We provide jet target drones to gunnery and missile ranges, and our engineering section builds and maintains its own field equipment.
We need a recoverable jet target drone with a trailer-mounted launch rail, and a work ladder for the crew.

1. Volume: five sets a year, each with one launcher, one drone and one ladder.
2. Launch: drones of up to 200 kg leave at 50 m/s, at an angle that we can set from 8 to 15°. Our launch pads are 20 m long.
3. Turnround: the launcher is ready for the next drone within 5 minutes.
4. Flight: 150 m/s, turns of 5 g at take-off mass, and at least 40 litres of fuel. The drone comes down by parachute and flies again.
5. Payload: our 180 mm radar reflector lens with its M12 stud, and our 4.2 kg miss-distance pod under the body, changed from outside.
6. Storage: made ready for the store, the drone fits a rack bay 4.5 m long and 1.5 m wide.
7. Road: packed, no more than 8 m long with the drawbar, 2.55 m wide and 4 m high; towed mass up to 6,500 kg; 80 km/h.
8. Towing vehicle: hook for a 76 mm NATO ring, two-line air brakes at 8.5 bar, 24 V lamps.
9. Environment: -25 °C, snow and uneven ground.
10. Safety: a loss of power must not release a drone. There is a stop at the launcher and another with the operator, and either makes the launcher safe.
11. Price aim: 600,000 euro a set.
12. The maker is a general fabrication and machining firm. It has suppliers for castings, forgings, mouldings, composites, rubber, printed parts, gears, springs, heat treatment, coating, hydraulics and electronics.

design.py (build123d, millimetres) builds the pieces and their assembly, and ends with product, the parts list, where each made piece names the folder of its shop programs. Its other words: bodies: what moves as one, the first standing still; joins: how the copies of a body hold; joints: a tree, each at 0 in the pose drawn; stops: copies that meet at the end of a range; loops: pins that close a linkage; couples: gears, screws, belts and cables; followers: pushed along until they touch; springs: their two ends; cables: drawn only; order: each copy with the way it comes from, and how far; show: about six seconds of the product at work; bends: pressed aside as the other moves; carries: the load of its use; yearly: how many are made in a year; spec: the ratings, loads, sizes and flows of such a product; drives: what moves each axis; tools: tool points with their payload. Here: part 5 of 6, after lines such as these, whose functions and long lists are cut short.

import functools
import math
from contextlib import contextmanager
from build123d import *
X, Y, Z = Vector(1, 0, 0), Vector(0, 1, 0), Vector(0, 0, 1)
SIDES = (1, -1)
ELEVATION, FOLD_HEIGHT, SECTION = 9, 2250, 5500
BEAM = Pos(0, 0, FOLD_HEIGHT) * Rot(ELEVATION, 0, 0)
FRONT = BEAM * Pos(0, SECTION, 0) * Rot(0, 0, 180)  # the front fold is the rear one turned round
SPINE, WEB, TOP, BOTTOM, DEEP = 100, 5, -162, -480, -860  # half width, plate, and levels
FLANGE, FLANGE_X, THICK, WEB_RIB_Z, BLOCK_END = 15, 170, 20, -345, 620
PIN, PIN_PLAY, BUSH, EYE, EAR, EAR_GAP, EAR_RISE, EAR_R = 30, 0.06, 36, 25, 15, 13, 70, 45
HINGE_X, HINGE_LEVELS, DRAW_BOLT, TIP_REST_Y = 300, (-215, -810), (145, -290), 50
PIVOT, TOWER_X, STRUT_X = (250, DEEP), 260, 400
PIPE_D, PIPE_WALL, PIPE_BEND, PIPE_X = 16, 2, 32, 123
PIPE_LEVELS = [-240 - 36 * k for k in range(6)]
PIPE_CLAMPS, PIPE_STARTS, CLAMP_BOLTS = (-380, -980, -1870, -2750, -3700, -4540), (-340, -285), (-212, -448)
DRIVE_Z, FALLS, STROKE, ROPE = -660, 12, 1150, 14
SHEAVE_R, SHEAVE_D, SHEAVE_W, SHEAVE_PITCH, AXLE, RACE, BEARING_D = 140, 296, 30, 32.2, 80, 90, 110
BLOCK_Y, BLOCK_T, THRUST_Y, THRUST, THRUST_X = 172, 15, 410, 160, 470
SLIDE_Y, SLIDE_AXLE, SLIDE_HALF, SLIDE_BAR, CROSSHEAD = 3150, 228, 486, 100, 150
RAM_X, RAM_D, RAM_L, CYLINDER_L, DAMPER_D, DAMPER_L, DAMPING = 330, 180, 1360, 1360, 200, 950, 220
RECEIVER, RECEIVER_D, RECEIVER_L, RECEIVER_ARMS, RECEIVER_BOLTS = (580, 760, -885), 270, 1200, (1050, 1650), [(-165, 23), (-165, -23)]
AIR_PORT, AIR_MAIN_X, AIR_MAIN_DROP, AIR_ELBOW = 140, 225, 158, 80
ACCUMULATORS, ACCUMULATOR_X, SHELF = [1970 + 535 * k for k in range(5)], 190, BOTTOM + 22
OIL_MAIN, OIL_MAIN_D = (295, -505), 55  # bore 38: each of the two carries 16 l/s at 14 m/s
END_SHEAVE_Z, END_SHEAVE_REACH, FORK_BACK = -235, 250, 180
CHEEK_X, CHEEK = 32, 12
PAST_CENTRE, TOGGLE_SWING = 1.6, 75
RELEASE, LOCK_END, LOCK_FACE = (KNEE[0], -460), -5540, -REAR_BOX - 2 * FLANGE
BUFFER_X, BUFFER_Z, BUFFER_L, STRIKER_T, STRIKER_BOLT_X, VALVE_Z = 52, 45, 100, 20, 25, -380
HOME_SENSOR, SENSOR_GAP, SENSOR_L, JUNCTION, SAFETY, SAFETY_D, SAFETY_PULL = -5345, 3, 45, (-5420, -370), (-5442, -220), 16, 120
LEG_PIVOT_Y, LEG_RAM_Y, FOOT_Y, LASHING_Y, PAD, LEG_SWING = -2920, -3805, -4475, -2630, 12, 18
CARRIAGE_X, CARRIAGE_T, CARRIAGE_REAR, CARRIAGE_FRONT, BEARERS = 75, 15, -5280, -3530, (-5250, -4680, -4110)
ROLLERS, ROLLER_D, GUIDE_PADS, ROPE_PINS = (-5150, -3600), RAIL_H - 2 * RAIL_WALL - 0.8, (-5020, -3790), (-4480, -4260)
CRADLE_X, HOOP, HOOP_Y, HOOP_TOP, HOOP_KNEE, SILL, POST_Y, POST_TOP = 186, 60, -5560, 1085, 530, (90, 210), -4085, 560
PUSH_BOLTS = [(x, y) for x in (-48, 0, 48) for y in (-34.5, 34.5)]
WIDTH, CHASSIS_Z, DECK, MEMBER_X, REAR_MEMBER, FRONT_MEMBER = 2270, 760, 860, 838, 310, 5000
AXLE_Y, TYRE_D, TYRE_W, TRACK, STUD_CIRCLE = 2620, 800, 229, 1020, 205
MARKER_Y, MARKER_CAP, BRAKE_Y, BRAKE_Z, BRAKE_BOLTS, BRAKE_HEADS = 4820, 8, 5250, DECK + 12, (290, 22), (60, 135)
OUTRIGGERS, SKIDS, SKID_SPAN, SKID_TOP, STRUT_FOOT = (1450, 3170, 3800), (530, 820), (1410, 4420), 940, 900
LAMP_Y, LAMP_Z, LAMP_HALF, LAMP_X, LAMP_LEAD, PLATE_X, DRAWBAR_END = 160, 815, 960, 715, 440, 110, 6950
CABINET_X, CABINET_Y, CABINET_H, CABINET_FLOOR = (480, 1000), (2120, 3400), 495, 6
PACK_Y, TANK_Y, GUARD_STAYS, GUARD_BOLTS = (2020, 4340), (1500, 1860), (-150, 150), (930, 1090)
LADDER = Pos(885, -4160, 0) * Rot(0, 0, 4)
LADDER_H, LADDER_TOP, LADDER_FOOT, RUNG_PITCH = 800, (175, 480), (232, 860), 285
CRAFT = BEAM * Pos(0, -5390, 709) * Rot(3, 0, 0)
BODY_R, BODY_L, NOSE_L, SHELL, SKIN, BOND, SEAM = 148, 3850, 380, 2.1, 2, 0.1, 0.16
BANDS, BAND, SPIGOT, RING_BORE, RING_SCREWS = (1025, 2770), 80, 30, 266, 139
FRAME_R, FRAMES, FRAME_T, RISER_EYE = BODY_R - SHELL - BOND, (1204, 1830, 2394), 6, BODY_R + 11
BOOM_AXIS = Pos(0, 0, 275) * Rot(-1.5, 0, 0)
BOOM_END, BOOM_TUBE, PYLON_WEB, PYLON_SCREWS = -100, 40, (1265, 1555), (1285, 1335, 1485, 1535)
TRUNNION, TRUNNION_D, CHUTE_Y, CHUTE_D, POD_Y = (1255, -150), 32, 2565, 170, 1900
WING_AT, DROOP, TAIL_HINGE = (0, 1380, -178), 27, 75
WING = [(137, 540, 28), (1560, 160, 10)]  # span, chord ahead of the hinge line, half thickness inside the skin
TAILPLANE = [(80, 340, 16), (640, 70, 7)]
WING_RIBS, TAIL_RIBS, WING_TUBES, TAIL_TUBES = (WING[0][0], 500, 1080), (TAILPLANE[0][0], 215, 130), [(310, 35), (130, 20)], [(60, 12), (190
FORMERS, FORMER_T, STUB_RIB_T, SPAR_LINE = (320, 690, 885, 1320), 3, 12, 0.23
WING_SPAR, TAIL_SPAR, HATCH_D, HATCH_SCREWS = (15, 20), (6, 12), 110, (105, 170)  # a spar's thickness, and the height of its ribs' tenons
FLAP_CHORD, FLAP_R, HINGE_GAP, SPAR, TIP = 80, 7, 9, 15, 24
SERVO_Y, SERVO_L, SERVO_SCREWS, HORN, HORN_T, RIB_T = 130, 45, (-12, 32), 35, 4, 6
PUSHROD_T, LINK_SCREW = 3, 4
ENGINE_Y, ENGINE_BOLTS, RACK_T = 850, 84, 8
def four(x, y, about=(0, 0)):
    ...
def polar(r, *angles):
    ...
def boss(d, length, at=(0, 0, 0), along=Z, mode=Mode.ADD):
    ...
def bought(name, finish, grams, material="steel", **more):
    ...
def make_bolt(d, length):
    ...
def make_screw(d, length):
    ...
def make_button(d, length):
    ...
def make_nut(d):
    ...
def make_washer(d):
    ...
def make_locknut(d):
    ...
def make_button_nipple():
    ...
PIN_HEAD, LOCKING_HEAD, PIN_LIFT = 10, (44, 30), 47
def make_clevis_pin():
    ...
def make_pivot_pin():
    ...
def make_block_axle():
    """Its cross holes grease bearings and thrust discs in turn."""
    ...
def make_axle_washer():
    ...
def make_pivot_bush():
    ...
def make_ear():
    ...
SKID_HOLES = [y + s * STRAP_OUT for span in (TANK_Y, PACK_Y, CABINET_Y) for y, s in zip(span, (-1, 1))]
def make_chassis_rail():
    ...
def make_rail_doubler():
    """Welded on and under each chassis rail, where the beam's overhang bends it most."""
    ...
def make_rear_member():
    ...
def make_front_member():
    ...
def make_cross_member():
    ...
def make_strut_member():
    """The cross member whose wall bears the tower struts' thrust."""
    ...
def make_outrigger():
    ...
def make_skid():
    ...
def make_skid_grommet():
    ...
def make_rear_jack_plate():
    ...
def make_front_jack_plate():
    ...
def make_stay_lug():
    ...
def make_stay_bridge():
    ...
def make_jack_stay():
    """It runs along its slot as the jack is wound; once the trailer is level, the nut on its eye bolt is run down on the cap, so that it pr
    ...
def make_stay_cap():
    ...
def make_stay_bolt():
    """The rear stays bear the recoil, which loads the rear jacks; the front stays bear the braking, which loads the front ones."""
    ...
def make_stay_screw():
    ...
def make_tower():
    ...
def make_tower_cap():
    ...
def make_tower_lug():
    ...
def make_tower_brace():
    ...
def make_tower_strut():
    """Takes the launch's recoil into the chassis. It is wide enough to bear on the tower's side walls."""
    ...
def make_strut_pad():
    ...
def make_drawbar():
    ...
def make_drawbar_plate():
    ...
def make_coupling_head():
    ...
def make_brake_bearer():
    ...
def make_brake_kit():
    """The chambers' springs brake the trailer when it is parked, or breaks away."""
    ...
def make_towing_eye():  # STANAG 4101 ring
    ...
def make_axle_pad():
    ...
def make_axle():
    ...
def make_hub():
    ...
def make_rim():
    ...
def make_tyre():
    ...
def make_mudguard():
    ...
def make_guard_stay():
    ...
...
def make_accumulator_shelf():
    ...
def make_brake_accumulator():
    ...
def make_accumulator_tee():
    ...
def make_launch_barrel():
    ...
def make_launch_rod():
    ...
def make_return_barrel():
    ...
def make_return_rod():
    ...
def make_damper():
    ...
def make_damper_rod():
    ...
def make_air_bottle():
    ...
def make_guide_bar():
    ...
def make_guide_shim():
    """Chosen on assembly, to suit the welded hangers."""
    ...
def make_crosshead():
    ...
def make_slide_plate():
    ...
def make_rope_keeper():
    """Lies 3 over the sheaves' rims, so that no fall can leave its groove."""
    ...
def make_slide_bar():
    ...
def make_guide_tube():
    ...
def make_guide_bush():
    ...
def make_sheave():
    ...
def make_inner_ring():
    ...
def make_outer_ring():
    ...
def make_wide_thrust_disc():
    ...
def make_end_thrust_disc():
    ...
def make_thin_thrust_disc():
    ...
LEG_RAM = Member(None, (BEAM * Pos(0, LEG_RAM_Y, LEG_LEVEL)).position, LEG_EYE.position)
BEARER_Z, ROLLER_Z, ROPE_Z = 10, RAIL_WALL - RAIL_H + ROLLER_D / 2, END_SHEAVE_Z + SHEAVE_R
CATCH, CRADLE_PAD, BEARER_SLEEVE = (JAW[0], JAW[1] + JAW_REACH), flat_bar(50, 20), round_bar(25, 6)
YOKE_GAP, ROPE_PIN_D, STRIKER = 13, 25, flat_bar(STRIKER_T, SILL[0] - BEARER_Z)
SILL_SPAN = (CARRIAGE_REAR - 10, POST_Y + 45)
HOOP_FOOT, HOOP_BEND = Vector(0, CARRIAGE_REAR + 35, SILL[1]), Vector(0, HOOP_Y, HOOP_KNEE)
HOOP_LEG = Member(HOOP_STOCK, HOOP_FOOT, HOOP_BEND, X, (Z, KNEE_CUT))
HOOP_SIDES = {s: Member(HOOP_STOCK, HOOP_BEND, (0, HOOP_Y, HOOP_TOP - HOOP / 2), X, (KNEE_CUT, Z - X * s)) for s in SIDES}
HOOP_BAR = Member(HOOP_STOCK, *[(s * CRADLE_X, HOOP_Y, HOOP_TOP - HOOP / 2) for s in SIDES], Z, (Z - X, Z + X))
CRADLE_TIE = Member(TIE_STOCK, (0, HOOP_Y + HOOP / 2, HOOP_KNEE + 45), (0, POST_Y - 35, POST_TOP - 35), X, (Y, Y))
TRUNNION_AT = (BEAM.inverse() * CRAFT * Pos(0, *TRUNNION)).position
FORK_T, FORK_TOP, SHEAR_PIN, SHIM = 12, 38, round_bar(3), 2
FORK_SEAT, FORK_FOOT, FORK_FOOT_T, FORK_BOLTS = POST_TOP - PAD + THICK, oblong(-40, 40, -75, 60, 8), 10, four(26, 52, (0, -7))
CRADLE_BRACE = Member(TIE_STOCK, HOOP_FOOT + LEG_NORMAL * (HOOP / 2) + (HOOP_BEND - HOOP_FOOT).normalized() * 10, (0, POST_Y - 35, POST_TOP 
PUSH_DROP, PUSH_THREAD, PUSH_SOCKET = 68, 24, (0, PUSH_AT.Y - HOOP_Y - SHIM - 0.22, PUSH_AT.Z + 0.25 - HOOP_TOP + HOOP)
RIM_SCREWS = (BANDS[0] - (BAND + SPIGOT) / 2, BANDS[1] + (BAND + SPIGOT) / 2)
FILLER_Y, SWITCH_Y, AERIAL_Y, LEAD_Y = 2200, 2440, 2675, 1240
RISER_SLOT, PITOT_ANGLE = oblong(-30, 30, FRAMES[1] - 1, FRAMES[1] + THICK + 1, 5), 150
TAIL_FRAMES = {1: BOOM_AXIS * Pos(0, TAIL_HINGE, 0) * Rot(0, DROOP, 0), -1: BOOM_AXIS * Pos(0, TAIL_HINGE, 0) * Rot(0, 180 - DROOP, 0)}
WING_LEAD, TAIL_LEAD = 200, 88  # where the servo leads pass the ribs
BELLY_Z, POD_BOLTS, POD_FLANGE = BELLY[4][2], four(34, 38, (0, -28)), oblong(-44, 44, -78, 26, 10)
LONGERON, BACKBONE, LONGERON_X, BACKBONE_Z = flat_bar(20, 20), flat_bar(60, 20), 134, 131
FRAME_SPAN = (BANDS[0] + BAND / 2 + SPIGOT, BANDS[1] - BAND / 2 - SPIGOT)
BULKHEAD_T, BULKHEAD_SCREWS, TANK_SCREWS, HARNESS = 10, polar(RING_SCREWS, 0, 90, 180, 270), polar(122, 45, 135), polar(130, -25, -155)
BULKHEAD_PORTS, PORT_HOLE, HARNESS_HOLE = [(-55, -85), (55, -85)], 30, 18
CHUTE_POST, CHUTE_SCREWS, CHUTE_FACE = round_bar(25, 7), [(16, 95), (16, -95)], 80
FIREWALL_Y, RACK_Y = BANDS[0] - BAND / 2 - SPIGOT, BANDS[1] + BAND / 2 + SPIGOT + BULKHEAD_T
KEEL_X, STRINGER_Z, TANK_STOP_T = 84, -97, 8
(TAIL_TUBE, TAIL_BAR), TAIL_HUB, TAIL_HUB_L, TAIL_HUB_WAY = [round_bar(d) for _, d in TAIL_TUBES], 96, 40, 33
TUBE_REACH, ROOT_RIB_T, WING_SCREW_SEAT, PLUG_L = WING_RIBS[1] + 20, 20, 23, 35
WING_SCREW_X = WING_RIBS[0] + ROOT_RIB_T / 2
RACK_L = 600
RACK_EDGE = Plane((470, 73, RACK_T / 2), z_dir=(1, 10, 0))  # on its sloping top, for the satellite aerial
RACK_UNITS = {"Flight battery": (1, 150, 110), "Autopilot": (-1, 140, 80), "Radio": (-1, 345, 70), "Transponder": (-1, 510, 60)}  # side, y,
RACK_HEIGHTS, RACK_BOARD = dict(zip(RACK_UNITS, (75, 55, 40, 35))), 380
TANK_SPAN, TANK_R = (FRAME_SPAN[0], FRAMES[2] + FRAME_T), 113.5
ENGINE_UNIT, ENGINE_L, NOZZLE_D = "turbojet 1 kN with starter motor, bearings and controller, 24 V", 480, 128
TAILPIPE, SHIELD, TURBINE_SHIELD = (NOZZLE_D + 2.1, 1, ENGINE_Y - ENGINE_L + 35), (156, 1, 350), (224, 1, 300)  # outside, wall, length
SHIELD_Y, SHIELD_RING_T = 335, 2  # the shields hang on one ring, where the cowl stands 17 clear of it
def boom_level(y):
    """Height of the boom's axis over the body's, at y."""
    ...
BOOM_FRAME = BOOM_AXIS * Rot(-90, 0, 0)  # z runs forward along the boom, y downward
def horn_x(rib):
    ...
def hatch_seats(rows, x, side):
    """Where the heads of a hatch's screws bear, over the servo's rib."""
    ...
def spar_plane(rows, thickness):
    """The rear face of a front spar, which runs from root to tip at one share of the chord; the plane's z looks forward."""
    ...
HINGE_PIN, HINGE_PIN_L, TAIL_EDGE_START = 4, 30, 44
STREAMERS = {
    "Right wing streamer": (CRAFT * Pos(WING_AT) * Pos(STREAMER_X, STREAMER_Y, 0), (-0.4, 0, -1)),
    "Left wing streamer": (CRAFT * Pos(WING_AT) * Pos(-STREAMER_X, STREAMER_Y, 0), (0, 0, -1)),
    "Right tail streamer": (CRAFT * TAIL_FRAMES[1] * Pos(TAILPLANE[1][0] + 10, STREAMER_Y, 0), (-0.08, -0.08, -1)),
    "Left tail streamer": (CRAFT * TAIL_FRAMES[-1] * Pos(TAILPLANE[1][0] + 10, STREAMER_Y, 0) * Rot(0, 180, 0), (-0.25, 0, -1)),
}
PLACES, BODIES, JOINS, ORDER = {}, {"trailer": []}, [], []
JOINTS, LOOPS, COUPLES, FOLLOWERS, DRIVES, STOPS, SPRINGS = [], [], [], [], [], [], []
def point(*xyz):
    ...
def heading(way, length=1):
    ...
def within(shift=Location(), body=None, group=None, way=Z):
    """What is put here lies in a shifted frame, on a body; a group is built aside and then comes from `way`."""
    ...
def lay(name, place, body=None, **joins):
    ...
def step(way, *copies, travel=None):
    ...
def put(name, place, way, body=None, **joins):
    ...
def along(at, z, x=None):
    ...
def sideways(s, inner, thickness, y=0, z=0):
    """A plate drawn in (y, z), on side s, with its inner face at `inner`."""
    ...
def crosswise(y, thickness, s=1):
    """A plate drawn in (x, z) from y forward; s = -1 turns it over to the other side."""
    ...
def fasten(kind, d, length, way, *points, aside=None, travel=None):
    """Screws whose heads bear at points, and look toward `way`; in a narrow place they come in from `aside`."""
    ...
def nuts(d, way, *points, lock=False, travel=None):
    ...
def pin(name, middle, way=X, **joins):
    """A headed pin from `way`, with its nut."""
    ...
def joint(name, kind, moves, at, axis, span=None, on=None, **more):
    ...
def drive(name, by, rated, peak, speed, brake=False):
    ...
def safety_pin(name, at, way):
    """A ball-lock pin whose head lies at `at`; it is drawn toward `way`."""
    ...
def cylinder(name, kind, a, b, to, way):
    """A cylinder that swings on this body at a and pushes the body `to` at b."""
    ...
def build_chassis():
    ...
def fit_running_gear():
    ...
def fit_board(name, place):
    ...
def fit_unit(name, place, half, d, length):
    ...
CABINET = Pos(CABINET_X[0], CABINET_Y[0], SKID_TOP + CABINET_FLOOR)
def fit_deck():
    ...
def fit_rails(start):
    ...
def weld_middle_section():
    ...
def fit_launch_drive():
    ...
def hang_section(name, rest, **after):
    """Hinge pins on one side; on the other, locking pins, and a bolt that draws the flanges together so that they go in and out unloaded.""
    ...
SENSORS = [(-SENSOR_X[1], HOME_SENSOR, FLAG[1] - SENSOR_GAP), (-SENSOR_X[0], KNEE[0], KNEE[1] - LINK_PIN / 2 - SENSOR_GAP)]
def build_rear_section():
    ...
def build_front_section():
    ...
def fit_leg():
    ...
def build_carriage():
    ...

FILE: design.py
def build_cradle():
    first = put("Cradle transom", along((HOOP / 2 - CRADLE_X, BEARERS[0], sum(SILL) / 2), X, Y), Z)
    put("Transom tab", Pos(0, CARRIAGE_REAR - STRIKER_T / 2, SILL[1]), Z, weld=first)
    sills, sides = [], []
    for s, hand in zip(SIDES, ("Right", "Left")):
        with within(Pos(s * CRADLE_X, 0, 0)):
            sill = put("Cradle sill", along((0, SILL_SPAN[0], sum(SILL) / 2), Y, X), X * s, weld=first)
            step(-Z, *[lay("Cradle pad", along((0, y, SILL[0] - 10), Y, X), weld=sill) for y in BEARERS])
            leg = put("Hoop leg", HOOP_LEG.place, Z, weld=sill)
            side = put(hand + " hoop side", HOOP_SIDES[s].place, Z, weld=leg)
            post = put("Cradle post", Pos(0, POST_Y, SILL[1]), Z, weld=sill)
            put("Cradle brace", CRADLE_BRACE.place, X * s, weld=[leg, post])
            put("Cradle tie", CRADLE_TIE.place, X * s, weld=[side, post])
            put("Hoop gusset", sideways(s, HOOP / 2, 5, HOOP_FOOT.Y, HOOP_FOOT.Z), X * s, weld=[sill, leg])
            put("Post cap", Pos(0, POST_Y, FORK_SEAT - THICK), Z, weld=post)
            sills, sides = sills + [sill], sides + [side]
    put("Cradle transom", along((HOOP / 2 - CRADLE_X, POST_Y, sum(SILL) / 2), X, Y), Y, weld=sills)
    put("Hoop bar", HOOP_BAR.place, Z, weld=sides)
    for s, hand in zip(SIDES, ("right", "left")):
        with within(Pos(s * CRADLE_X, 0, 0), group=hand + " launch fork"):
            foot = put("Fork foot", Pos(0, POST_Y, FORK_SEAT), Z)
            put("Launch fork", sideways(1, -FORK_T / 2, FORK_T, TRUNNION_AT.Y, TRUNNION_AT.Z), Z, weld=foot)
        fasten("Bolt", 10, 30, Z, *[(s * CRADLE_X + x, POST_Y + y, FORK_SEAT + FORK_FOOT_T) for x, y in FORK_BOLTS])
    socket = put("Push block", Pos(0, HOOP_Y, HOOP_TOP - HOOP), -Y)
    put("Push shim", Pos(0, HOOP_Y, HOOP_TOP - HOOP) * along(PUSH_SOCKET, Y), Y, glue=socket)
    put("Push strap", Pos(0, HOOP_Y, HOOP_TOP), Z)
    fasten("Bolt", 8, 90, Z, *[(x, HOOP_Y + y, HOOP_TOP + 12) for x, y in PUSH_BOLTS])


def build_surface(name, s, kind, rows, front, ribs, edge_start, flap):
    """A wing or tailplane with its servo, linkage and control surface; s = -1 where the frame lies upside down."""
    up, x, tip = Z * s, horn_x(ribs[-1][1]), rows[1][0]
    spar = put(kind + " rear spar", along((rows[0][0], HINGE_GAP + SPAR / 2, 0), X, Y), up)
    bays = step(Y, *[lay(rib_name, sideways(1, at, 0), glue=spar) for rib_name, at in ribs[:-1]])
    with within(group=name + " servo", way=up):
        bays.append(put(ribs[-1][0], sideways(1, ribs[-1][1], 0), Y, glue=spar))
        servo = step(X, lay("Servo", sideways(1, x - SERVO_L - 1, 0, SERVO_Y)), lay("Servo arm", along((x, SERVO_Y, 0), X, -up), name + " arm"))
        fasten("Screw", 3, 12, -X, *[(ribs[-1][1], SERVO_Y + y, 0) for y in SERVO_SCREWS])
    frame = [spar, *bays, put(kind + " front spar", spar_plane(rows, front[0]).location, Y, glue=bays[:2])]
    if kind == "Wing":
        put("Wing plug", along((rows[0][0], WING_LEAD, 0), X), X, glue=bays[0])
    hand = name.split()[0].capitalize()
    upper = put(f"{hand} upper {kind.lower()} skin", Pos(), up, glue=frame)
    lower = put(f"{hand} lower {kind.lower()} skin", Pos(), -up, glue=[upper, *frame])
    put(f"{hand} {kind.lower()} hatch", Pos(), -up)
    fasten("Button", 3, 8, -up, *hatch_seats(rows, ribs[-1][1], -s))
    edge = put(kind + " trailing edge", sideways(1, edge_start, 0), -Y, glue=spar)
    put("Hinge pin", along((x - HINGE_PIN_L / 2, 0, 0), X), X, glue=edge)
    with within(body=name, group=name, way=X):
        surface = put(flap, sideways(1, x + HORN_T, 0), X)
        put("Horn", along((x + HORN_T / 2, 0, 0), X * s, Y) * Pos(0, 0, -HORN_T / 2), -X, weld=surface)
    with within(group=name + " tip", way=X):
        cap = put(kind + " tip", Pos(), X, glue=[spar, upper, lower])
        put("Hinge pin", along((tip - HINGE_PIN_L / 2, 0, 0), X), -X, glue=cap)
    put("Pushrod", sideways(1, x + HORN_T + 0.1, PUSHROD_T, 0, -s * HORN), -up, name + " rod")
    for y, body in ((0, name), (SERVO_Y, name + " arm")):
        put("Link screw", along((x + HORN_T + PUSHROD_T + 0.2, y, -s * HORN), X), X, body)
    joint(name, "hinge", name + " arm", (x, SERVO_Y, 0), X * s, (-20, 20))
    joint(name + " link", "hinge", name + " rod", (x, SERVO_Y, -s * HORN), X * s, on=name + " arm")
    joint(name + " hinge", "hinge", name, (x, 0, 0), X * s)
    LOOPS.append({"between": [name + " rod", name], "at": point(x + HORN_T, 0, -s * HORN), "axis": heading(X)})
    drive(name, servo, 3, 6, 150)


@bought("ISO2338 4x30", "stainless steel", 3)
def make_hinge_pin():
    with BuildPart() as p:
        boss(HINGE_PIN, HINGE_PIN_L)
    return p.part


def fit_on_shell(name, angle):
    with within(Pos(0, AERIAL_Y, 0) * Rot(0, 90 - angle, 0)):
        put(name, Pos(0, 0, BODY_R), Z)
        nuts(8, -Z, (0, 0, BODY_R - SHELL - 0.2))


def line_ports(plate_copy, y):
    step(Y, *[lay("Bulkhead grommet", along((x, y - BULKHEAD_T, z), Y), snap=plate_copy) for x, z in BULKHEAD_PORTS])


def build_aircraft():
    over, slanted = Rot(0, 180, 0), [Vector(c, 0, s) for c, s in polar(1, 45, 135, 225, 315)]
    ring = put("Joint ring", along((0, BANDS[0], 0), -Y, X), Z)
    put("Tank stop", crosswise(FRAME_SPAN[0] - TANK_STOP_T, TANK_STOP_T), Y, weld=ring)
    bars = step(Y, *[lay("Longeron", along((s * LONGERON_X, 0, 0), Y, X), weld=ring) for s in SIDES], lay("Backbone", along((0, 0, BACKBONE_Z), Y, X), weld=ring))
    stringers = step(Y, *[lay("Keel stringer", along((s * (KEEL_X + FRAME_T / 2), 0, STRINGER_Z), Y, X), weld=ring) for s in SIDES])
    kinds = [("Ring frame", "Frame grommet", FRAME_T), ("Main frame", "Main grommet", THICK), ("Ring frame", "Frame grommet", FRAME_T)]
    frames = [put(name, crosswise(y, t), Y, weld=onto) for (name, _, t), y, onto in zip(kinds, FRAMES, (bars + stringers, bars, bars[:2]))]
    rings = [ring, put("Joint ring", along((0, BANDS[1], 0), Y, X), Y, weld=bars[:2])]
    keels = [put("Keel plate", sideways(s, KEEL_X, FRAME_T), -Z, weld=frames[:2]) for s in SIDES]
    for (_, name, _), y, frame in zip(kinds, FRAMES, frames):
        step(Y, *[lay(name, along((x, y, z), Y), snap=frame) for x, z in HARNESS], travel=40)
    upper = put("Upper body shell", Pos(), Z, glue=rings + frames)
    fit_on_shell("Aerial", 90)
    fit_on_shell("Pitot probe", PITOT_ANGLE)
    put("Master switch", Pos(0, SWITCH_Y, BODY_R), Z)
    put("Switch nut", along((0, SWITCH_Y, BODY_R - SHELL - 0.42), -Z, Y), -Z)
    with within(group="boom tube"):
        tube = put("Boom tube", BOOM_FRAME, Z)
        hub = put("Tail hub", BOOM_FRAME * Pos(0, 0, TAIL_HINGE + TAIL_TUBES[1][0]), -Plane(BOOM_AXIS).y_dir, weld=tube)
        put("Pylon web", sideways(1, -THICK / 2, THICK), -Z, weld=tube)
        put("Push pin", BOOM_AXIS * along((0, BOOM_END, 0), Y), Plane(BOOM_AXIS).y_dir * -1, weld=tube)
    fasten("Button", 10, 40, -Z, *[(0, y, BACKBONE_Z - 10) for y in PYLON_SCREWS])
    put("Fuel tank", Rot(-90, 0, 0), Y)
    fasten("Screw", 5, 10, Y, *[(x, TANK_SPAN[1] + 4, z) for x, z in TANK_SCREWS])
    put("Filler cap", Pos(0, FILLER_Y, 0), Z)
    with within(group="belly", way=-Z):
        belly = put("Lower body shell", over, Z, glue=[upper, *rings])
        put("Pod plate", Pos(0, POD_Y, SHELL + BOND - BELLY_Z), Z, glue=belly)
        fit_on_shell("Aerial", 270)
    put("Sensor pod", Pos(0, POD_Y, -BELLY_Z - 0.4), -Z)
    fasten("Bolt", 6, 16, -Z, *[(x, POD_Y + y, -BELLY_Z - 5.4) for x, y in POD_BOLTS], aside=-Y)
    step(X, lay("Trunnion", along((0, *TRUNNION), X, Plane(CRAFT.inverse() * BEAM).z_dir), glue=keels), *[lay(name, Pos(WING_AT) * sideways(1, 0, 0, y), glue=keels) for name, (y, _) in zip(("Main spar", "Drag spar"), WING_TUBES)])
    with within(group="power unit", way=-Y):
        place = along((0, ENGINE_Y, 0), Y, X)
        engine = step(Y, lay("Engine", place), lay("Engine rotor", place, "engine rotor"))
        step(Y, *[lay("Engine spacer", along((x, ENGINE_Y, z), Y)) for x, z in four(ENGINE_BOLTS, ENGINE_BOLTS)])
        line_ports(put("Firewall", crosswise(FIREWALL_Y - BULKHEAD_T, BULKHEAD_T), Y), FIREWALL_Y)
        fasten("Screw", 8, 110, -Y, *[(x, ENGINE_Y - 6, z) for x, z in four(ENGINE_BOLTS, ENGINE_BOLTS)])
        with within(group="exhaust", way=-Y):
            tailpipe = put("Tailpipe", Rot(-90, 0, 0) * Pos(0, 0, -5), Y)
            spider = put("Shield ring", along((0, SHIELD_Y, 0), Y), Y, weld=tailpipe)
            put("Heat shield", along((0, SHIELD_Y, 0), -Y), -Y, weld=spider)
            put("Turbine shield", along((0, SHIELD_Y + SHIELD_RING_T, 0), Y, X), Y, weld=spider)
        for s in SIDES:
            fasten("Button", 5, 8, X * s, (s * TAILPIPE[0] / 2, ENGINE_Y - ENGINE_L + 15, 0), travel=70)
        fit_unit("Fuel pump", along((0, FIREWALL_Y, 0), Y, X), 55, 5, 12)
    fasten("Screw", 5, 20, -Y, *[(x, FIREWALL_Y - BULKHEAD_T, z) for x, z in BULKHEAD_SCREWS])
    joint("engine", "hinge", "engine rotor", (0, ENGINE_Y - 100, 0), Y)
    drive("engine", engine, 0.1, 0.2, 360000)  # the starter's torque
    put("Parachute", Pos(0, CHUTE_Y, 0), Z)
    with within(Pos(0, RACK_Y, 0), group="equipment rack", way=Y):
        base = put("Nose bulkhead", crosswise(-BULKHEAD_T, BULKHEAD_T), Y)
        rack = put("Equipment rack", sideways(1, -RACK_T / 2, 0), Y, weld=base)
        put("Lens plate", along((0, RACK_L, 0), Y, X), Y, weld=rack)
        step(-Y, *[lay("Chute post", along((x, -BULKHEAD_T, z), -Y), weld=base) for x, z in CHUTE_SCREWS])
        line_ports(base, 0)
        with within(sideways(1, -RACK_T / 2, 0) * RACK_EDGE.location):
            put("Satellite aerial", Pos(), Z)
        put("Radar lens", along((0, RACK_L + PAD, 0), Y, X), Y)
        for name, (s, y, half) in RACK_UNITS.items():
            fit_unit(name, along((s * RACK_T / 2, y, 0), X * s, Z), half, 5, 10)
        fit_board("Power board", sideways(1, RACK_T / 2, 0, RACK_BOARD))
    fasten("Screw", 5, 20, Y, *[(x, RACK_Y, z) for x, z in BULKHEAD_SCREWS])
    fasten("Screw", 10, 220, Y, *[(x, RACK_Y, z) for x, z in CHUTE_SCREWS])
    for y, names, way, group in ((RIM_SCREWS[0], ("Upper cowl", "Intake cowl"), -Y, "cowl"), (RIM_SCREWS[1], ("Nose shell", "Nose shell"), Y, "nose")):
        with within(group=group, way=way):
            put(names[1], over, -Z, glue=put(names[0], Pos(), Z))
        for out in slanted:
            fasten("Button", 5, 10, out, out * BODY_R + Y * y)
    right = put("Right boom shell", Pos(), X, glue=upper)
    shells = {1: right, -1: put("Left boom shell", Pos(), -X, glue=[right, upper])}
    put("Fin cap", Pos(), Z, glue=shells.values())
    tail_ribs, wing_ribs = ("Tail rib", "Tail stub rib", "Elevator rib"), ("Root rib", "Wing rib", "First former", "Second former", "Third former", "Fourth former", "Aileron rib")
    for s, side in zip(SIDES, ("right", "left")):
        with within(TAIL_FRAMES[s]):
            spars = step(X, *[lay(name, along((0, y, 0), X), glue=seat) for name, (y, _), seat in zip(("Tail spar", "Tail stub"), TAIL_TUBES, (tube, hub))])
            put("Tail fairing", Pos(), X, glue=[shells[s], *spars])
            with within(group=side + " tailplane", way=X):
                build_surface(side + " elevator", s, "Tail", TAILPLANE, TAIL_SPAR, list(zip(tail_ribs, TAIL_RIBS)), TAIL_EDGE_START, "Elevator")
            JOINS.extend([spar, f"{name}-{len(PLACES[name])}", "glue"] for spar, ribs in zip(spars, (tail_ribs[::2], tail_ribs)) for name in ribs)
        with within(Pos(WING_AT) * Rot(0, 90 - 90 * s, 0)):
            with within(group=side + " wing", way=X):
                build_surface(side + " aileron", s, "Wing", WING, WING_SPAR, list(zip(wing_ribs, (*WING_RIBS[:2], *FORMERS, WING_RIBS[2]))), WING[0][0], "Aileron")
            fasten("Screw", 6, 16, Z * s, (WING_SCREW_X, WING_TUBES[0][0], s * WING_SCREW_SEAT))


def build_ladder():
    top = LADDER_KNEE.Z
    rail = put("Ladder stile", along((LADDER_TOP[0], 45 - LADDER_TOP[1], top), Y, X), Z)
    rungs = step(-X, *[lay("Platform rung", along((STILE["w"] / 2 - LADDER_TOP[0], RUNG_PITCH * k, top + 10), X, Y), weld=rail) for k in (-1.4, -0.5, 0.5, 1.4)])
    rails = {1: rail, -1: put("Ladder stile", along((-LADDER_TOP[0], 45 - LADDER_TOP[1], top), Y, X), -X, weld=rungs)}
    shoes = []
    for end in SIDES:
        with within(Rot(0, 0, 90 - 90 * end)):
            legs = []
            for s, name in zip(SIDES, ("Right knuckle", "Left knuckle")):
                knee = Pos(s * LADDER_KNEE.X, LADDER_KNEE.Y, top)
                knuckle = put(name, knee, Y, weld=rails[s * end])
                legs.append(put("Ladder leg", knee * leg_plane(s).location, Y, weld=knuckle))
                shoes.append((Rot(0, 0, 90 - 90 * end) * knee * leg_plane(s).location * Pos(0, 0, LADDER_LEG_L + 45), legs[-1]))
            step(Y, *[lay(name + " rung", rung_member(k).place, weld=legs) for k, name in enumerate(("Upper", "Middle", "Lower"))])
    for place, leg in shoes:
        put("Ladder shoe", place, Plane(place).z_dir, press=leg)


ARMED = {"right return": STROKE + 10, "left return": STROKE + 10, "lock safety pin": SAFETY_PULL}


def build_all():
    build_chassis()
    fit_running_gear()
    fit_deck()
    for s, name in zip(SIDES, ("right lift", "left lift")):
        foot, head = [end + X * (s * STRUT_X) for end in STRUT_ENDS]
        lift = cylinder(name, "Lift", foot, head, "middle section", Z)
        pin("Clevis pin", foot, X * s)
    drive("elevation", lift, 160000, 170000, 0.5, True)
    with within(BEAM):
        joint("elevation", "hinge", "middle section", (TOWER_X, *PIVOT), X, (-ELEVATION, 15 - ELEVATION), after={"leg": LEG_SWING})
    with within(BEAM, "middle section"):
        with within(group="middle section"):
            weld_middle_section()
            fit_launch_drive()
            fit_rails(0)
        for s in SIDES:
            pin("Pivot pin", (s * TOWER_X, *PIVOT), X * s)
            pin("Clevis pin", (s * STRUT_X, SECTION - PIVOT[0], PIVOT[1]), X * s)
        with within(body="rear section", group="rear section", way=-Y):
            build_rear_section()
            joint("launch", "slide", "carriage", (0, BEARERS[1], ROLLER_Z), Y, (0, STROKE * FALLS), after={**ARMED, "lock": TOGGLE_SWING})
            with within(body="carriage"):
                with within(group="carriage", way=Y * 3 + Z):
                    build_carriage()
                pin("Carriage pin", (0, *CATCH))
            fit_rails(-SECTION)
        hang_section("rear", "Lashing eye-1", leg=LEG_SWING)
        safety_pin("rear road pin", (REAR_ROAD_PIN[0], FLANGE / 2 - LASHING_Y, REAR_ROAD_PIN[1]), Y)
        safety_pin("front road pin", (-FRONT_ROAD_PIN[0], TIP_REST_Y + FLANGE / 2, FRONT_ROAD_PIN[1]), Y)
    with within(FRONT, "middle section"):
        with within(body="front section", group="front section", way=-Y):
            build_front_section()
        hang_section("front", "Tip rest-1")
    fit_leg()
    with within(BEAM, "carriage"):
        with within(group="cradle"):
            build_cradle()
        fasten("Bolt", 12, 75, -Z, *[(s * CRADLE_X, y, BEARER_Z) for s in SIDES for y in BEARERS])
        fasten("Bolt", 10, 150, Z, *[(s * STRIKER_BOLT_X, CARRIAGE_REAR - STRIKER_T / 2, SILL[1] + PAD) for s in SIDES])
        joint("flight", "slide", "aircraft", TRUNNION_AT, Y, (0, 3000), comes_out=True, holds_by="load")  # past the forks it flies free
    with within(CRAFT, "aircraft", "aircraft", Plane(CRAFT.inverse() * BEAM).y_dir):
        build_aircraft()
    with within(BEAM * Pos(TRUNNION_AT), "carriage"):
        for s, name in zip(SIDES, ("right shear pin", "left shear pin")):
            put("Shear pin", Pos(s * CRADLE_X, 0, -TRUNNION_D / 2), Z, name)
            joint(name, "slide", name, (s * CRADLE_X, 0, 0), Z, (0, 70), loose=True)
    for name, (hook, _) in STREAMERS.items():
        with within(hook, "aircraft"):
            put(name, Pos(), Z, name.lower())
            joint(name.lower(), "slide", name.lower(), (0, 0, 0), Z, (0, 30), loose=True)
    with within(LADDER):
        joint("ladder", "slide", "ladder", (0, 0, 0), X, (0, 1500), loose=True)
        with within(body="ladder", group="ladder", way=X):
            build_ladder()


build_all()


# ======== Ropes, hoses and cables ========

CABLES = []
HOSE, WIRE, CORD = "black rubber", "#20242c plastic", "#b8b49c plastic"


def spots_on(body, frame):
    return lambda *xyz: (body, (frame * Pos(*xyz)).position)


on_trailer, in_cabinet, on_craft = spots_on("trailer", Location()), spots_on("trailer", CABINET), spots_on("aircraft", CRAFT)
on_middle, on_rear, on_front = spots_on("middle section", BEAM), spots_on("rear section", BEAM), spots_on("front section", FRONT)


def cable(d, finish, *corners, radius=None):
    """Straight runs between the corners, joined by bends."""
    runs = [b[1] - a[1] for a, b in zip(corners, corners[1:])]
    through = [(*corners[0], runs[0])]
    for k, ((body, at), u, v) in enumerate(zip(corners[1:], runs, runs[1:]), 1):
        room = min(u.length * (0.9 if k == 1 else 0.495), v.length * (0.9 if k == len(runs) - 1 else 0.495))
        back = min(max((radius or 5 * d) * math.tan(math.radians(u.get_angle(v)) / 2), d), room)
        through += [(body, at - u.normalized() * back, u), (body, at + v.normalized() * back, v)]
    through.append((*corners[-1], runs[-1]))
    CABLES.append({"d": d, "finish": finish, "through": [[body, [round(c, 2) for c in at], [round(c, 4) for c in way.normalized()]] for body, at, way in through]})

def reeve(eye_y, fork, frame, end_y, slide_y):
    """Heat-set polyethylene fibre rope, 250 kN, EA 10 MN: from the carriage round the end sheave, through twelve falls, to its adjuster."""
    end, moving, fixed = spots_on(fork, frame), spots_on("slide", frame), spots_on("middle section", frame)
    corners = [spots_on("carriage", BEAM)(0, eye_y, ROPE_Z), *[end(0, end_y - SHEAVE_R, END_SHEAVE_Z + s * SHEAVE_R) for s in SIDES]]
    for k in range(FALLS - 1):
        x = SHEAVE_PITCH * (5 - k) / 2
        corners += [fixed(x, BLOCK_Y - SHEAVE_R, DRIVE_Z - s * SHEAVE_R) if k % 2 else moving(x, slide_y - SLIDE_AXLE + SHEAVE_R, DRIVE_Z + s * SHEAVE_R) for s in SIDES]
    cable(ROPE, CORD, *corners, fixed(Vector(DEAD_END) + Y * (ADJUSTER[2] + ROPE_PIN_D / 2)), radius=SHEAVE_R)


def lay_hoses():
    def round_the_fold(k):
        x, y, z = 500 - 24 * k, PIPE_STARTS[k % 2] + UNION_L * (k in OIL_PIPES), PIPE_LEVELS[k]
        return [on_rear(PIPE_X, y, z), on_rear(PIPE_X, y + 70, z), on_middle(x, -130, z - 110), on_trailer(x, 30, 1000), on_trailer(x, 480, 920)]

    def bank_port(k):
        return TANK_Y[0] + 20 + 29 * k

    def from_bank(k, x):
        """Inboard from the valve bank, under the right lift strut."""
        return [on_trailer(u, bank_port(k), z) for u, z in ((500, 965), (410, 885), (x, 960))]

    for k in OIL_PIPES:
        cable(PIPE_D, HOSE, *round_the_fold(k), on_trailer(690 - 24 * k, 800, 975), on_trailer(690 - 24 * k, TANK_Y[0], 975), radius=110)
    for k, x in ((2, 650), (3, 630)):
        cable(8, WIRE, *round_the_fold(k), on_trailer(x, 800, 890), on_trailer(x, 2100, 890), *into_cabinet(3 - k), radius=40)
    ram = spots_on("leg ram barrel", LEG_RAM.place)
    for k, z in ((4, 250), (5, 210)):
        end = pipe_end(k, -1)
        cable(12, HOSE, *[on_rear(end.origin + end.z_dir * out) for out in (UNION_L, 130)], ram(120, 62, z), ram(25, 62, z))
    release = spots_on("release barrel", BEAM * Pos(0, *RELEASE))
    for dz, z in ((-30, 35), (30, 160)):
        cable(8, HOSE, on_rear(0, LOCK_END, VALVE_Z + dz), on_rear(0, LOCK_END + 40, VALVE_Z + dz), release(0, -60, z), release(0, -22, z))
    for x in (-780, -820):  # suction and return
        cable(25, HOSE, on_trailer(x, TANK_Y[1], 1040), on_trailer(x, PACK_Y[0], 1040))
    for k, d, x in ((9, 14, -660), (10, 20, -610), (11, 20, -560)):  # air, return and pressure
        cable(d, HOSE, on_trailer(x, PACK_Y[0], 965), on_trailer(x, bank_port(k), 965), on_trailer(500, bank_port(k), 965))
    for s, lifts, rams in ((1, (0, 1), (2, 3)), (-1, (8, 7), (6, 5))):
        strut = spots_on(("right" if s > 0 else "left") + " lift barrel", along(STRUT_ENDS[0] + X * (s * STRUT_X), STRUT_ENDS[1] - STRUT_ENDS[0], X))
        for k, x, z in zip(lifts, (205, 185), (250, 210)):
            cable(14, HOSE, *from_bank(k, s * x), strut(s * (x - STRUT_X), -72, z), strut(-s * 25, -72, z))
        for k, x, y in zip(rams, (150, 120), (680, 620)):
            cable(20, HOSE, *from_bank(k, s * x), on_trailer(s * x, y + 180, 1150), on_middle(s * RAM_X, y, -930), on_middle(s * RAM_X, y, DRIVE_Z - RAM_D / 2))
        cable(60, HOSE, *[on_middle(s * x, SECTION - THRUST_FACE - AIR_PORT, DRIVE_Z) for x in (145, RAM_X - 70)])
        x, z = OIL_MAIN
        for a, b in zip(ACCUMULATORS, ACCUMULATORS[1:]):
            cable(OIL_MAIN_D, HOSE, on_middle(s * x, a + 30, z), on_middle(s * x, b - 30, z))
        (u, v), y = polar(DAMPER_D / 2, 28)[0], THRUST_FACE + DAMPER_L - 90
        cable(OIL_MAIN_D, HOSE, on_middle(s * x, ACCUMULATORS[0] - 30, z), on_middle(s * x, y, z), on_middle(s * u, y, DRIVE_Z + v), radius=200)
        head, valve = (s * BRAKE_HEADS[0], DRAWBAR_END - 10, CHASSIS_Z + BRAKE_HEADS[1]), (BRAKE_Y - 160, BRAKE_Z + 125)
        cable(12, HOSE, *[on_trailer(at) for at in (head, Vector(head) - Y * 150, (s * 340, BRAKE_Y + 130, BRAKE_Z + 48), (s * 340, *valve), (s * 70, *valve))])  # supply and control lines
        for x, z in ((50, 315), (20, 365)):  # service and spring sides of the brake chamber
            run = [(x, valve[0], BRAKE_Z + 80), (x, valve[0], 620), (200 + x, 4700, 620), (200 + x, AXLE_Y - 400 + x, 620), (730, AXLE_Y - 400 + x, z), (730, AXLE_Y - 200, z)]
            cable(12, HOSE, *[on_trailer(s * u, v, w) for u, v, w in run])
    x, y, z = RECEIVER
    cable(14, HOSE, *from_bank(4, 60), on_trailer(60, 640, 1020), on_trailer(x, 640, 1100), on_middle(x, y - 160, z), on_middle(x, y - 25, z))
    cable(65, HOSE, on_middle(AIR_MAIN_X, y + RECEIVER_L - AIR_PORT + AIR_ELBOW, z), on_middle(AIR_MAIN_X, SECTION - THRUST_FACE - AIR_PORT - AIR_ELBOW, DRIVE_Z - AIR_MAIN_DROP))


def into_cabinet(k):
    """Up through a gland, to the controller's socket."""
    (x, y), (u, v, _) = CAB_GLANDS[k], CAB_UNITS["Controller"]
    return [in_cabinet(x, y, -56), in_cabinet(x, y, 110 + 12 * k), in_cabinet(u - 10 + 4 * k, v, 110 + 12 * k), in_cabinet(u - 10 + 4 * k, v, 58)]


# Where the wires meet each board's terminals
TERMINALS = {f"J{k + 1}": (x, y) for k, (y, x) in enumerate((y, x) for y in (33, -33) for x in (-54, -18, 18, 54))}


def wire_launcher():
    def terminal(name, height):
        x, y = [a + b for a, b in zip(CAB_BOARD, TERMINALS[name])]
        return [in_cabinet(x, y, height), in_cabinet(x, y, BOARD_RISE + BOARD_T)]

    (bx, by, _), (cx, cy, _), (gx, gy) = CAB_UNITS["Launcher battery"], CAB_UNITS["Controller"], CAB_GLANDS[6]
    cable(10, WIRE, on_trailer(-485, CABINET_Y[0] + gy, 1000), on_trailer(0, CABINET_Y[0] + gy, 890), in_cabinet(gx, gy, -56), in_cabinet(gx, gy, 300), in_cabinet(bx - 7, by, 300), in_cabinet(bx - 7, by, 228))
    cable(8, WIRE, in_cabinet(bx + 7, by, 228), in_cabinet(bx + 7, by, 280), *terminal("J1", 280))
    for (x, y), name in zip(ROOF_UNITS, ("J6", "J5")):
        cable(6, WIRE, in_cabinet(x, y, CABINET_H + GASKET_GAP - 22), in_cabinet(x, y, 380), *terminal(name, 220))
    for name, dy in (("J2", -7), ("J3", 0), ("J4", 7)):
        cable(8, WIRE, in_cabinet(cx + 10, cy + dy, 58), in_cabinet(cx + 10, cy + dy, 100), *terminal(name, 100))
    cable(12, WIRE, on_trailer(680, TANK_Y[1], 975), on_trailer(680, 1960, 975), on_trailer(680, 2060, 890), *into_cabinet(2), radius=40)
    cable(6, WIRE, on_trailer(520, TANK_Y[1], 975), on_trailer(520, 1940, 975), on_trailer(-520, 1940, 975), on_trailer(-520, PACK_Y[0], 975))  # run solenoid
    for s, x in zip(SIDES, (510, 525)):  # the return rams' end switches
        cable(5, WIRE, on_trailer(x, TANK_Y[0], 975), on_trailer(x, 900, 975), on_trailer(x, 720, 1230), on_trailer(s * RAM_X, 720, 1230), on_middle(s * RAM_X, 560, -900), on_middle(s * RAM_X, 560, DRIVE_Z - RAM_D / 2))
    x, (y, z) = -SPINE - BLOCK_T - 38, INCLINOMETER
    cable(6, WIRE, on_middle(x, y, z), on_middle(-200, y, z), on_middle(-200, 560, -520), on_middle(-200, 560, -900), on_trailer(-100, 600, 890), on_trailer(-100, CABINET_Y[0] + CAB_GLANDS[3][1], 890), *into_cabinet(3))
    (x, y), (py, pz) = PICKUP, WIRE_PORT
    cable(5, WIRE, on_front(x, y + 10, TOP + 20), on_front(x, y + 110, TOP + 20), on_front(x, y + 110, -260), on_front(-60, py - 300, -260), on_front(-60, py, pz), on_front(200, py, pz), on_front(HINGE_X, -40, pz),
          on_middle(-HINGE_X, SECTION - 60, -420), on_middle(-HINGE_X, 620, -420), on_middle(-180, 590, -560), on_middle(-180, 590, -900), on_trailer(-120, 620, 890), on_trailer(-120, CABINET_Y[0] + CAB_GLANDS[4][1], 890), *into_cabinet(4))
    loops = [(0, 1200), (-560, 710), (-270, 90), (480, 390), (780, 150), (460, -260), (-370, -210), (-1040, -660), (-2270, -1080), (-2780, -1480), (-3060, -1300), (-2860, -880),
             (-2070, -390), (-2450, 110), (-2070, 420), (-1260, -80), (-1100, 700), (-600, 1200), (675, 4480)]
    gx, gy = CAB_GLANDS[5]
    cable(6, WIRE, *terminal("J7", 70)[::-1], *terminal("J8", 70))  # the remote control's cable is stripped at J7, and its firing pair runs on
    cable(12, WIRE, *terminal("J7", 170)[::-1], in_cabinet(gx + 120, gy, 170), in_cabinet(gx, gy, 170), in_cabinet(gx, gy, 6 - SKID_TOP - CABINET_FLOOR), *[on_trailer(x, y, 6) for x, y in loops], on_trailer(675, 4480, 1100), on_trailer(675, SKID_HOLES[3], 1100), on_trailer(675, SKID_HOLES[3], SKID_TOP + 88), radius=250)
    for s in SIDES:  # road lamps, fed by the towing vehicle
        cable(6, WIRE, on_trailer(s * (LAMP_X - 199), LAMP_Y - 40, LAMP_Z), on_trailer(s * LAMP_LEAD, LAMP_Y - 40, LAMP_Z), on_trailer(s * LAMP_LEAD, LAMP_Y - 40, 640), on_trailer(s * 280, 700, 640), on_trailer(s * 280, FRONT_MEMBER + 100, 640), on_trailer(s * 8, DRAWBAR_END, 640))
        cable(4, WIRE, on_trailer(s * (LAMP_X + 199), LAMP_Y - 40, LAMP_Z - 45), on_trailer(s * LAMP_HALF, LAMP_Y - 40, LAMP_Z - 45))
        cable(4, WIRE, *[on_trailer(s * x, MARKER_Y + y, z) for x, y, z in ((280, 35, 640), (280, 35, DECK + 60), (WIDTH / 2 + 6, 35, DECK + 60), (WIDTH / 2 + 6, 15, DECK + 60))], radius=12)


def wire_lock():
    """From the two conduits under the lock to its junction box, and on to the valve and the three switches."""
    (y, z), x = JUNCTION, -CHEEK_X - CHEEK - 45
    for k, dy in ((2, -20), (3, 20)):
        end = pipe_end(k, -1)
        out = end.origin + end.z_dir * 40
        cable(8, WIRE, on_rear(end.origin), on_rear(out), on_rear(PIPE_X + dy, out.Y - 20, -520), on_rear(x, y + dy + 200, -520), on_rear(x, y + dy, -500), on_rear(x, y + dy, z - 42), radius=30)
    cable(6, WIRE, on_rear(x, y - 63, z), on_rear(x, LOCK_END - 22, z), on_rear(x, LOCK_END - 22, VALVE_Z - 80), on_rear(-20, LOCK_END - 22, VALVE_Z - 80))
    home, toggle = [Vector(at) - Z * SENSOR_L for at in SENSORS]
    cable(5, WIRE, on_rear(home), on_rear(home - Z * 50), on_rear(x - 20, y + 45, z + 90), on_rear(x - 20, y + 45, z + 42))
    cable(5, WIRE, on_rear(toggle), on_rear(toggle.X, toggle.Y, z + 42))
    u, v = -PICKUP[0], PICKUP[1]  # the drone switch's lead lies on the spine, under the carriage
    cable(5, WIRE, on_rear(u, v - 10, TOP + 20), on_rear(u, v - 80, TOP + 20), on_rear(u, v - 150, TOP + 4), on_rear(u, -5180, TOP + 4), on_rear(-65, -5185, -300), on_rear(-65, y + 52, -300), on_rear(-65, y + 52, z + 42))


def tie_lanyards():
    """They keep the upper locking pins with their folds."""
    z = HINGE_LEVELS[0] + EAR_GAP + EAR
    for name, frame in (("rear", BEAM), ("front", FRONT)):
        handle, ear = spots_on(name + " upper pin", frame), spots_on("middle section", frame)
        cable(2, "stainless steel", handle(-HINGE_X, 60, z + LOCKING_HEAD[1] / 2), ear(-HINGE_X, 190, z + 25), ear(-180, 150, z + 25), ear(-180, 150, z), radius=20)


def wire_aircraft():
    def socket(name, z=0, rise=25):
        s, y, _ = RACK_UNITS[name]
        x = s * (RACK_T / 2 + RACK_HEIGHTS[name] + 8)
        return [on_craft(x, RACK_Y + y, z), on_craft(x + s * rise, RACK_Y + y, z)]

    def terminal(name, x=60):
        y, z = TERMINALS[name]
        return [on_craft(RACK_T / 2 + BOARD_RISE + BOARD_T, RACK_Y + RACK_BOARD + y, z), on_craft(x, RACK_Y + RACK_BOARD + y, z)]

    def aft(s, name, dz):
        """From a terminal through the nose bulkhead and the frames, on side s."""
        (px, pz), (hx, hz), y = BULKHEAD_PORTS[1], HARNESS[0], RACK_Y + RACK_BOARD + TERMINALS[name][0]
        return [*terminal(name), on_craft(40, y - 40, -105 + dz), on_craft(s * 30, RACK_Y + 220, -118 + dz), on_craft(s * px, RACK_Y + 40, pz + dz), on_craft(s * px, 2800, pz + dz), on_craft(s * hx, 2660, hz + dz)]

    for end, d in ((socket("Flight battery"), 4), (terminal("J1", 98), -4)):
        cable(6, WIRE, *end, on_craft(98, RACK_Y + 30, 28 + 2 * d), on_craft(98, SWITCH_Y + d, 40 + 2 * d), on_craft(0, SWITCH_Y + d, 70), on_craft(0, SWITCH_Y + d, BODY_R - 22), radius=20)
    cable(5, WIRE, *terminal("J2"), on_craft(40, RACK_Y + 340, 105), on_craft(-60, RACK_Y + 300, 105), *socket("Autopilot", 8)[::-1])
    cable(4, WIRE, *socket("Autopilot", -8), *socket("Radio", -8, 40)[::-1])
    cable(4, WIRE, *socket("Radio"), *socket("Transponder", 0, 30)[::-1])
    cable(3, WIRE, *socket("Radio", 8), on_craft(-75, RACK_Y + 260, 45), on_craft(-75, 2800, 45), on_craft(0, AERIAL_Y, 90), on_craft(0, AERIAL_Y, BODY_R - 14))
    cable(3, WIRE, *socket("Transponder", -8, 50), on_craft(-95, 2800, -2), on_craft(-50, AERIAL_Y, -100), on_craft(0, AERIAL_Y, -118), on_craft(0, AERIAL_Y, 14 - BODY_R), radius=10)
    cable(3, WIRE, *socket("Autopilot", 11, 18), on_craft(-85, RACK_Y + 400, 70), on_craft(-45, RACK_Y + RACK_EDGE.origin.X, RACK_EDGE.origin.Y + 4), on_craft(-20, RACK_Y + RACK_EDGE.origin.X, RACK_EDGE.origin.Y + 4), radius=10)
    probe = [on_craft(x, AERIAL_Y, z) for r in (BODY_R - 14, 85) for x, z in polar(r, PITOT_ANGLE)]
    cable(5, HOSE, *probe, on_craft(-50, 2790, 35), on_craft(-50, RACK_Y + 72, 35))  # pitot and static air to the autopilot
    (x, z), eye_y = polar(BODY_R + 3, 78)[0], FRAMES[1] + THICK  # the riser, aramid cord of 30 kN, lies taped along the back
    cable(5, "#c8403c plastic", on_craft(0, FRAMES[1], RISER_EYE + 5), on_craft(0, eye_y + 15, RISER_EYE + 5), on_craft(x, eye_y + 120, z), on_craft(x, CHUTE_Y - 75, z), on_craft(x, CHUTE_Y - 65, z - 3))
    (hx, hz), (px, pz), lead = HARNESS[0], BULKHEAD_PORTS[1], WING_AT[1] + WING_LEAD
    for s, wing_plug, tail_plug in ((1, "J5", "J6"), (-1, "J7", "J8")):
        x, tail = s * (WING_RIBS[-1] + 30), spots_on("aircraft", CRAFT * TAIL_FRAMES[s])
        cable(3, WIRE, *aft(s, wing_plug, -4), on_craft(s * hx, lead, hz - 4), on_craft(s * 110, lead, WING_AT[2]), on_craft(s * WING_RIBS[0], lead, WING_AT[2]))
        cable(3, WIRE, on_craft(s * (WING_RIBS[0] + PLUG_L), lead, WING_AT[2]), on_craft(x, lead, WING_AT[2]), on_craft(x, WING_AT[1] + SERVO_Y + 40, WING_AT[2]))
        over_tank = [on_craft(s * u, LEAD_Y, v) for u, v in polar(121, -10, 10, 30, 50, 70)]
        cable(3, WIRE, *aft(s, tail_plug, 4), on_craft(s * hx, LEAD_Y, hz + 4), *over_tank, on_craft(s * 3, LEAD_Y, 116), on_craft(s * 3, LEAD_Y, 187),
              *[on_craft(s * 3, y, boom_level(y) - TAIL_HUB_WAY) for y in (400, TAIL_HINGE + TAIL_LEAD + 40)], tail(30, TAIL_LEAD, 0), tail(TAIL_RIBS[-1] + 30, TAIL_LEAD, 0), tail(TAIL_RIBS[-1] + 30, SERVO_Y - 20, 0), radius=10)
    cable(4, WIRE, *aft(1, "J3", 0), on_craft(hx, 1070, hz), on_craft(px, 1000, pz), on_craft(px, ENGINE_Y, pz))
    cable(4, WIRE, *aft(-1, "J4", 0), on_craft(-hx, 1065, hz), on_craft(0, 1050, 0), on_craft(0, FIREWALL_Y + 63, 0))
    start = [on_craft(-80, RACK_Y + 60, 10), on_craft(-70, 2780, 10)]
    cable(3, WIRE, *socket("Autopilot", 3), *start, on_craft(0, 2700, 10), on_craft(0, CHUTE_Y + CHUTE_FACE, 10))
    cable(3, WIRE, *socket("Autopilot", -3), on_craft(-80, RACK_Y + 60, 0), on_craft(-70, 2780, 0), on_craft(-hx - 4, 2660, hz), on_craft(-hx - 4, 2100, hz), on_craft(-80, POD_Y, -170), on_craft(0, POD_Y, -170), on_craft(0, POD_Y, 26 - BELLY_Z))
    cable(8, HOSE, on_craft(0, TANK_SPAN[0], -30), on_craft(0, FIREWALL_Y + 55, -30))
    cable(6, HOSE, on_craft(-27.5, FIREWALL_Y + 40, -30), on_craft(-px, FIREWALL_Y + 40, -30), on_craft(-px, FIREWALL_Y + 40, pz), on_craft(-px, ENGINE_Y, pz), radius=20)


reeve(ROPE_PINS[0] - ROPE_PIN_D / 2, "rear fork", BEAM, LOCK_SHEAVE, SLIDE_Y)
reeve(ROPE_PINS[1] + ROPE_PIN_D / 2, "tip fork", FRONT, TIP_SHEAVE, SECTION - SLIDE_Y)
lay_hoses()
wire_launcher()
wire_lock()
tie_lanyards()
wire_aircraft()


def copies(name, piece):
    return [place * piece for place in PLACES[name]]


if __name__ == "__main__":
    assembly = Compound(children=[
        *copies("Rear member", make_rear_member()),  # Rear member
        *copies("Chassis rail", make_chassis_rail()),  # Chassis rail
        *copies("Front member", make_front_member()),  # Front member
        *copies("Strut member", make_strut_member()),  # Strut member
        *copies("Cross member", make_cross_member()),  # Cross member
        *copies("Drawbar", make_drawbar()),  # Drawbar
        *copies("Drawbar plate", make_drawbar_plate()),  # Drawbar plate
        *copies("Brake bearer", make_brake_bearer()),  # Brake bearer
        *copies("Marker bar", make_marker_bar()),  # Marker bar
        *copies("Rear jack plate", make_rear_jack_plate()),  # Rear jack plate
        *copies("Front jack plate", make_front_jack_plate()),  # Front jack plate
        *copies("Marker cap", make_marker_cap()),  # Marker cap
        *copies("Rail doubler", make_rail_doubler()),  # Rail doubler
        *copies("Axle pad", make_axle_pad()),  # Axle pad
        *copies("Outrigger", make_outrigger()),  # Outrigger
        *copies("Stay lug", make_stay_lug()),  # Stay lug
        *copies("Strut pad", make_strut_pad()),  # Strut pad
        *copies("Ear", make_ear()),  # Ear
        *copies("Skid", make_skid()),  # Skid
        *copies("Guard stay", make_guard_stay()),  # Guard stay
        *copies("Tower", make_tower()),  # Tower
        *copies("Tower cap", make_tower_cap()),  # Tower cap
        *copies("Tower lug", make_tower_lug()),  # Tower lug
        *copies("Tower brace", make_tower_brace()),  # Tower brace
        *copies("Tower strut", make_tower_strut()),  # Tower strut
        *copies("Stay bridge", make_stay_bridge()),  # Stay bridge
        *copies("Lamp bar", make_lamp_bar()),  # Lamp bar
        *copies("Lamp bar end", make_lamp_bar_end()),  # Lamp bar end
        *copies("Plate post", make_plate_post()),  # Plate post
        *copies("Pivot bush", make_pivot_bush()),  # Pivot bush
        *copies("Lamp grommet", make_lamp_grommet()),  # Lamp grommet
        *copies("Skid grommet", make_skid_grommet()),  # Skid grommet
        *copies("Axle", make_axle()),  # Axle
        *copies("Hub", make_hub()),  # Hub
        *copies("Bolt M16x35", make_bolt(16, 35)),  # Bolt M16x35
        *copies("Towing eye", make_towing_eye()),  # Towing eye
        *copies("Bolt M16x40", make_bolt(16, 40)),  # Bolt M16x40
        *copies("Coupling head", make_coupling_head()),  # Coupling head
        *copies("Brake kit", make_brake_kit()),  # Brake kit
        *copies("Bolt M10x20", make_bolt(10, 20)),  # Bolt M10x20
        *copies("Marker lamp", make_marker_lamp()),  # Marker lamp
        *copies("Mudguard", make_mudguard()),  # Mudguard
        *copies("Bolt M8x16", make_bolt(8, 16)),  # Bolt M8x16
        *copies("Rim", make_rim()),  # Rim
        *copies("Tyre", make_tyre()),  # Tyre
        *copies("Jack", make_jack()),  # Jack
        *copies("Jack foot", make_jack_foot()),  # Jack foot
        *copies("Bolt M12x25", make_bolt(12, 25)),  # Bolt M12x25
        *copies("Jack stay", make_jack_stay()),  # Jack stay
        *copies("Stay cap", make_stay_cap()),  # Stay cap
        *copies("Stay bolt", make_stay_bolt()),  # Stay bolt
        *copies("Stay screw", make_stay_screw()),  # Stay screw
        *copies("Lamp cluster", make_lamp_cluster()),  # Lamp cluster
        *copies("Screw M6x16", make_screw(6, 16)),  # Screw M6x16
        *copies("Stalk lamp", make_stalk_lamp()),  # Stalk lamp
        *copies("Number plate", make_number_plate()),  # Number plate
        *copies("Button M5x10", make_button(5, 10)),  # Button M5x10
        *copies("Cabinet floor", make_cabinet_floor()),  # Cabinet floor
        *copies("Cabinet wall", make_cabinet_wall()),  # Cabinet wall
        *copies("Cabinet front", make_cabinet_front()),  # Cabinet front
        *copies("Roof cleat", make_roof_cleat()),  # Roof cleat
        *copies("Cable gland", make_cable_gland()),  # Cable gland
        *copies("Breather", make_breather()),  # Breather
        *copies("Launcher battery", make_launcher_battery()),  # Launcher battery
        *copies("Screw M6x10", make_screw(6, 10)),  # Screw M6x10
        *copies("Controller", make_controller()),  # Controller
        *copies("Board spacer", make_board_spacer()),  # Board spacer
        *copies("Interlock board", make_interlock_board()),  # Interlock board
        *copies("Screw M3x6", make_screw(3, 6)),  # Screw M3x6
        *copies("Roof gasket", make_roof_gasket()),  # Roof gasket
        *copies("Cabinet roof", make_cabinet_roof()),  # Cabinet roof
        *copies("Key switch", make_key_switch()),  # Key switch
        *copies("Stop button", make_stop_button()),  # Stop button
        *copies("Button nut", make_button_nut()),  # Button nut
        *copies("Cover gasket", make_cover_gasket()),  # Cover gasket
        *copies("Cabinet cover", make_cabinet_cover()),  # Cabinet cover
        *copies("Handle", make_handle()),  # Handle
        *copies("Remote control", make_remote_control()),  # Remote control
        *copies("Screw M8x12", make_screw(8, 12)),  # Screw M8x12
        *copies("Power pack", make_power_pack()),  # Power pack
        *copies("Washer M8", make_washer(8)),  # Washer M8
        *copies("Bolt M8x20", make_bolt(8, 20)),  # Bolt M8x20
        *copies("Oil tank", make_oil_tank()),  # Oil tank
        *copies("Valve bank", make_valve_bank()),  # Valve bank
        *copies("Lift barrel", make_lift_barrel()),  # Lift barrel
        *copies("Lift rod", make_lift_rod()),  # Lift rod
        *copies("Clevis pin", make_clevis_pin()),  # Clevis pin
        *copies("Pivot pin", make_pivot_pin()),  # Pivot pin
        *copies("Locknut M24", make_locknut(24)),  # Locknut M24
        *copies("Middle top", make_middle_top()),  # Middle top
        *copies("Middle web", make_middle_web()),  # Middle web
        *copies("Middle bottom", make_middle_bottom()),  # Middle bottom
        *copies("Middle web rib", make_middle_web_rib()),  # Middle web rib
        *copies("Fold flange", make_fold_flange()),  # Fold flange
        *copies("Block plate", make_block_plate()),  # Block plate
        *copies("Thrust beam", make_thrust_beam()),  # Thrust beam
        *copies("Rope anchor", make_rope_anchor()),  # Rope anchor
        *copies("Hinge ear", make_hinge_ear()),  # Hinge ear
        *copies("Drop ear", make_drop_ear()),  # Drop ear
        *copies("Front road horn", make_front_road_horn()),  # Front road horn
        *copies("Grab bar", make_grab_bar()),  # Grab bar
        *copies("Rear road horn", make_rear_road_horn()),  # Rear road horn
        *copies("Hanger", make_hanger()),  # Hanger
        *copies("Accumulator shelf", make_accumulator_shelf()),  # Accumulator shelf
        *copies("Receiver arm", make_receiver_arm()),  # Receiver arm
        *copies("End bracket", make_end_bracket()),  # End bracket
        *copies("Rail bracket", make_rail_bracket()),  # Rail bracket
        *copies("Wide thrust disc", make_wide_thrust_disc()),  # Wide thrust disc
        *copies("Sheave", make_sheave()),  # Sheave
        *copies("Inner ring", make_inner_ring()),  # Inner ring
        *copies("Outer ring", make_outer_ring()),  # Outer ring
        *copies("Thin thrust disc", make_thin_thrust_disc()),  # Thin thrust disc
        *copies("Block axle", make_block_axle()),  # Block axle
        *copies("Axle washer", make_axle_washer()),  # Axle washer
        *copies("Button nipple", make_button_nipple()),  # Button nipple
        *copies("Damper", make_damper()),  # Damper
        *copies("Damper rod", make_damper_rod()),  # Damper rod
        *copies("Bolt M12x35", make_bolt(12, 35)),  # Bolt M12x35
        *copies("Crosshead", make_crosshead()),  # Crosshead
        *copies("Slide plate", make_slide_plate()),  # Slide plate
        *copies("Slide bar", make_slide_bar()),  # Slide bar
        *copies("Guide tube", make_guide_tube()),  # Guide tube
        *copies("Guide bush", make_guide_bush()),  # Guide bush
        *copies("End thrust disc", make_end_thrust_disc()),  # End thrust disc
        *copies("Rope keeper", make_rope_keeper()),  # Rope keeper
        *copies("Button M8x25", make_button(8, 25)),  # Button M8x25
        *copies("Guide bar", make_guide_bar()),  # Guide bar
        *copies("Launch barrel", make_launch_barrel()),  # Launch barrel
        *copies("Launch rod", make_launch_rod()),  # Launch rod
        *copies("Guide shim", make_guide_shim()),  # Guide shim
        *copies("Return barrel", make_return_barrel()),  # Return barrel
        *copies("Return rod", make_return_rod()),  # Return rod
        *copies("Air bottle", make_air_bottle()),  # Air bottle
        *copies("Brake accumulator", make_brake_accumulator()),  # Brake accumulator
        *copies("Accumulator tee", make_accumulator_tee()),  # Accumulator tee
        *copies("Rope adjuster", make_rope_adjuster()),  # Rope adjuster
        *copies("Nut M24", make_nut(24)),  # Nut M24
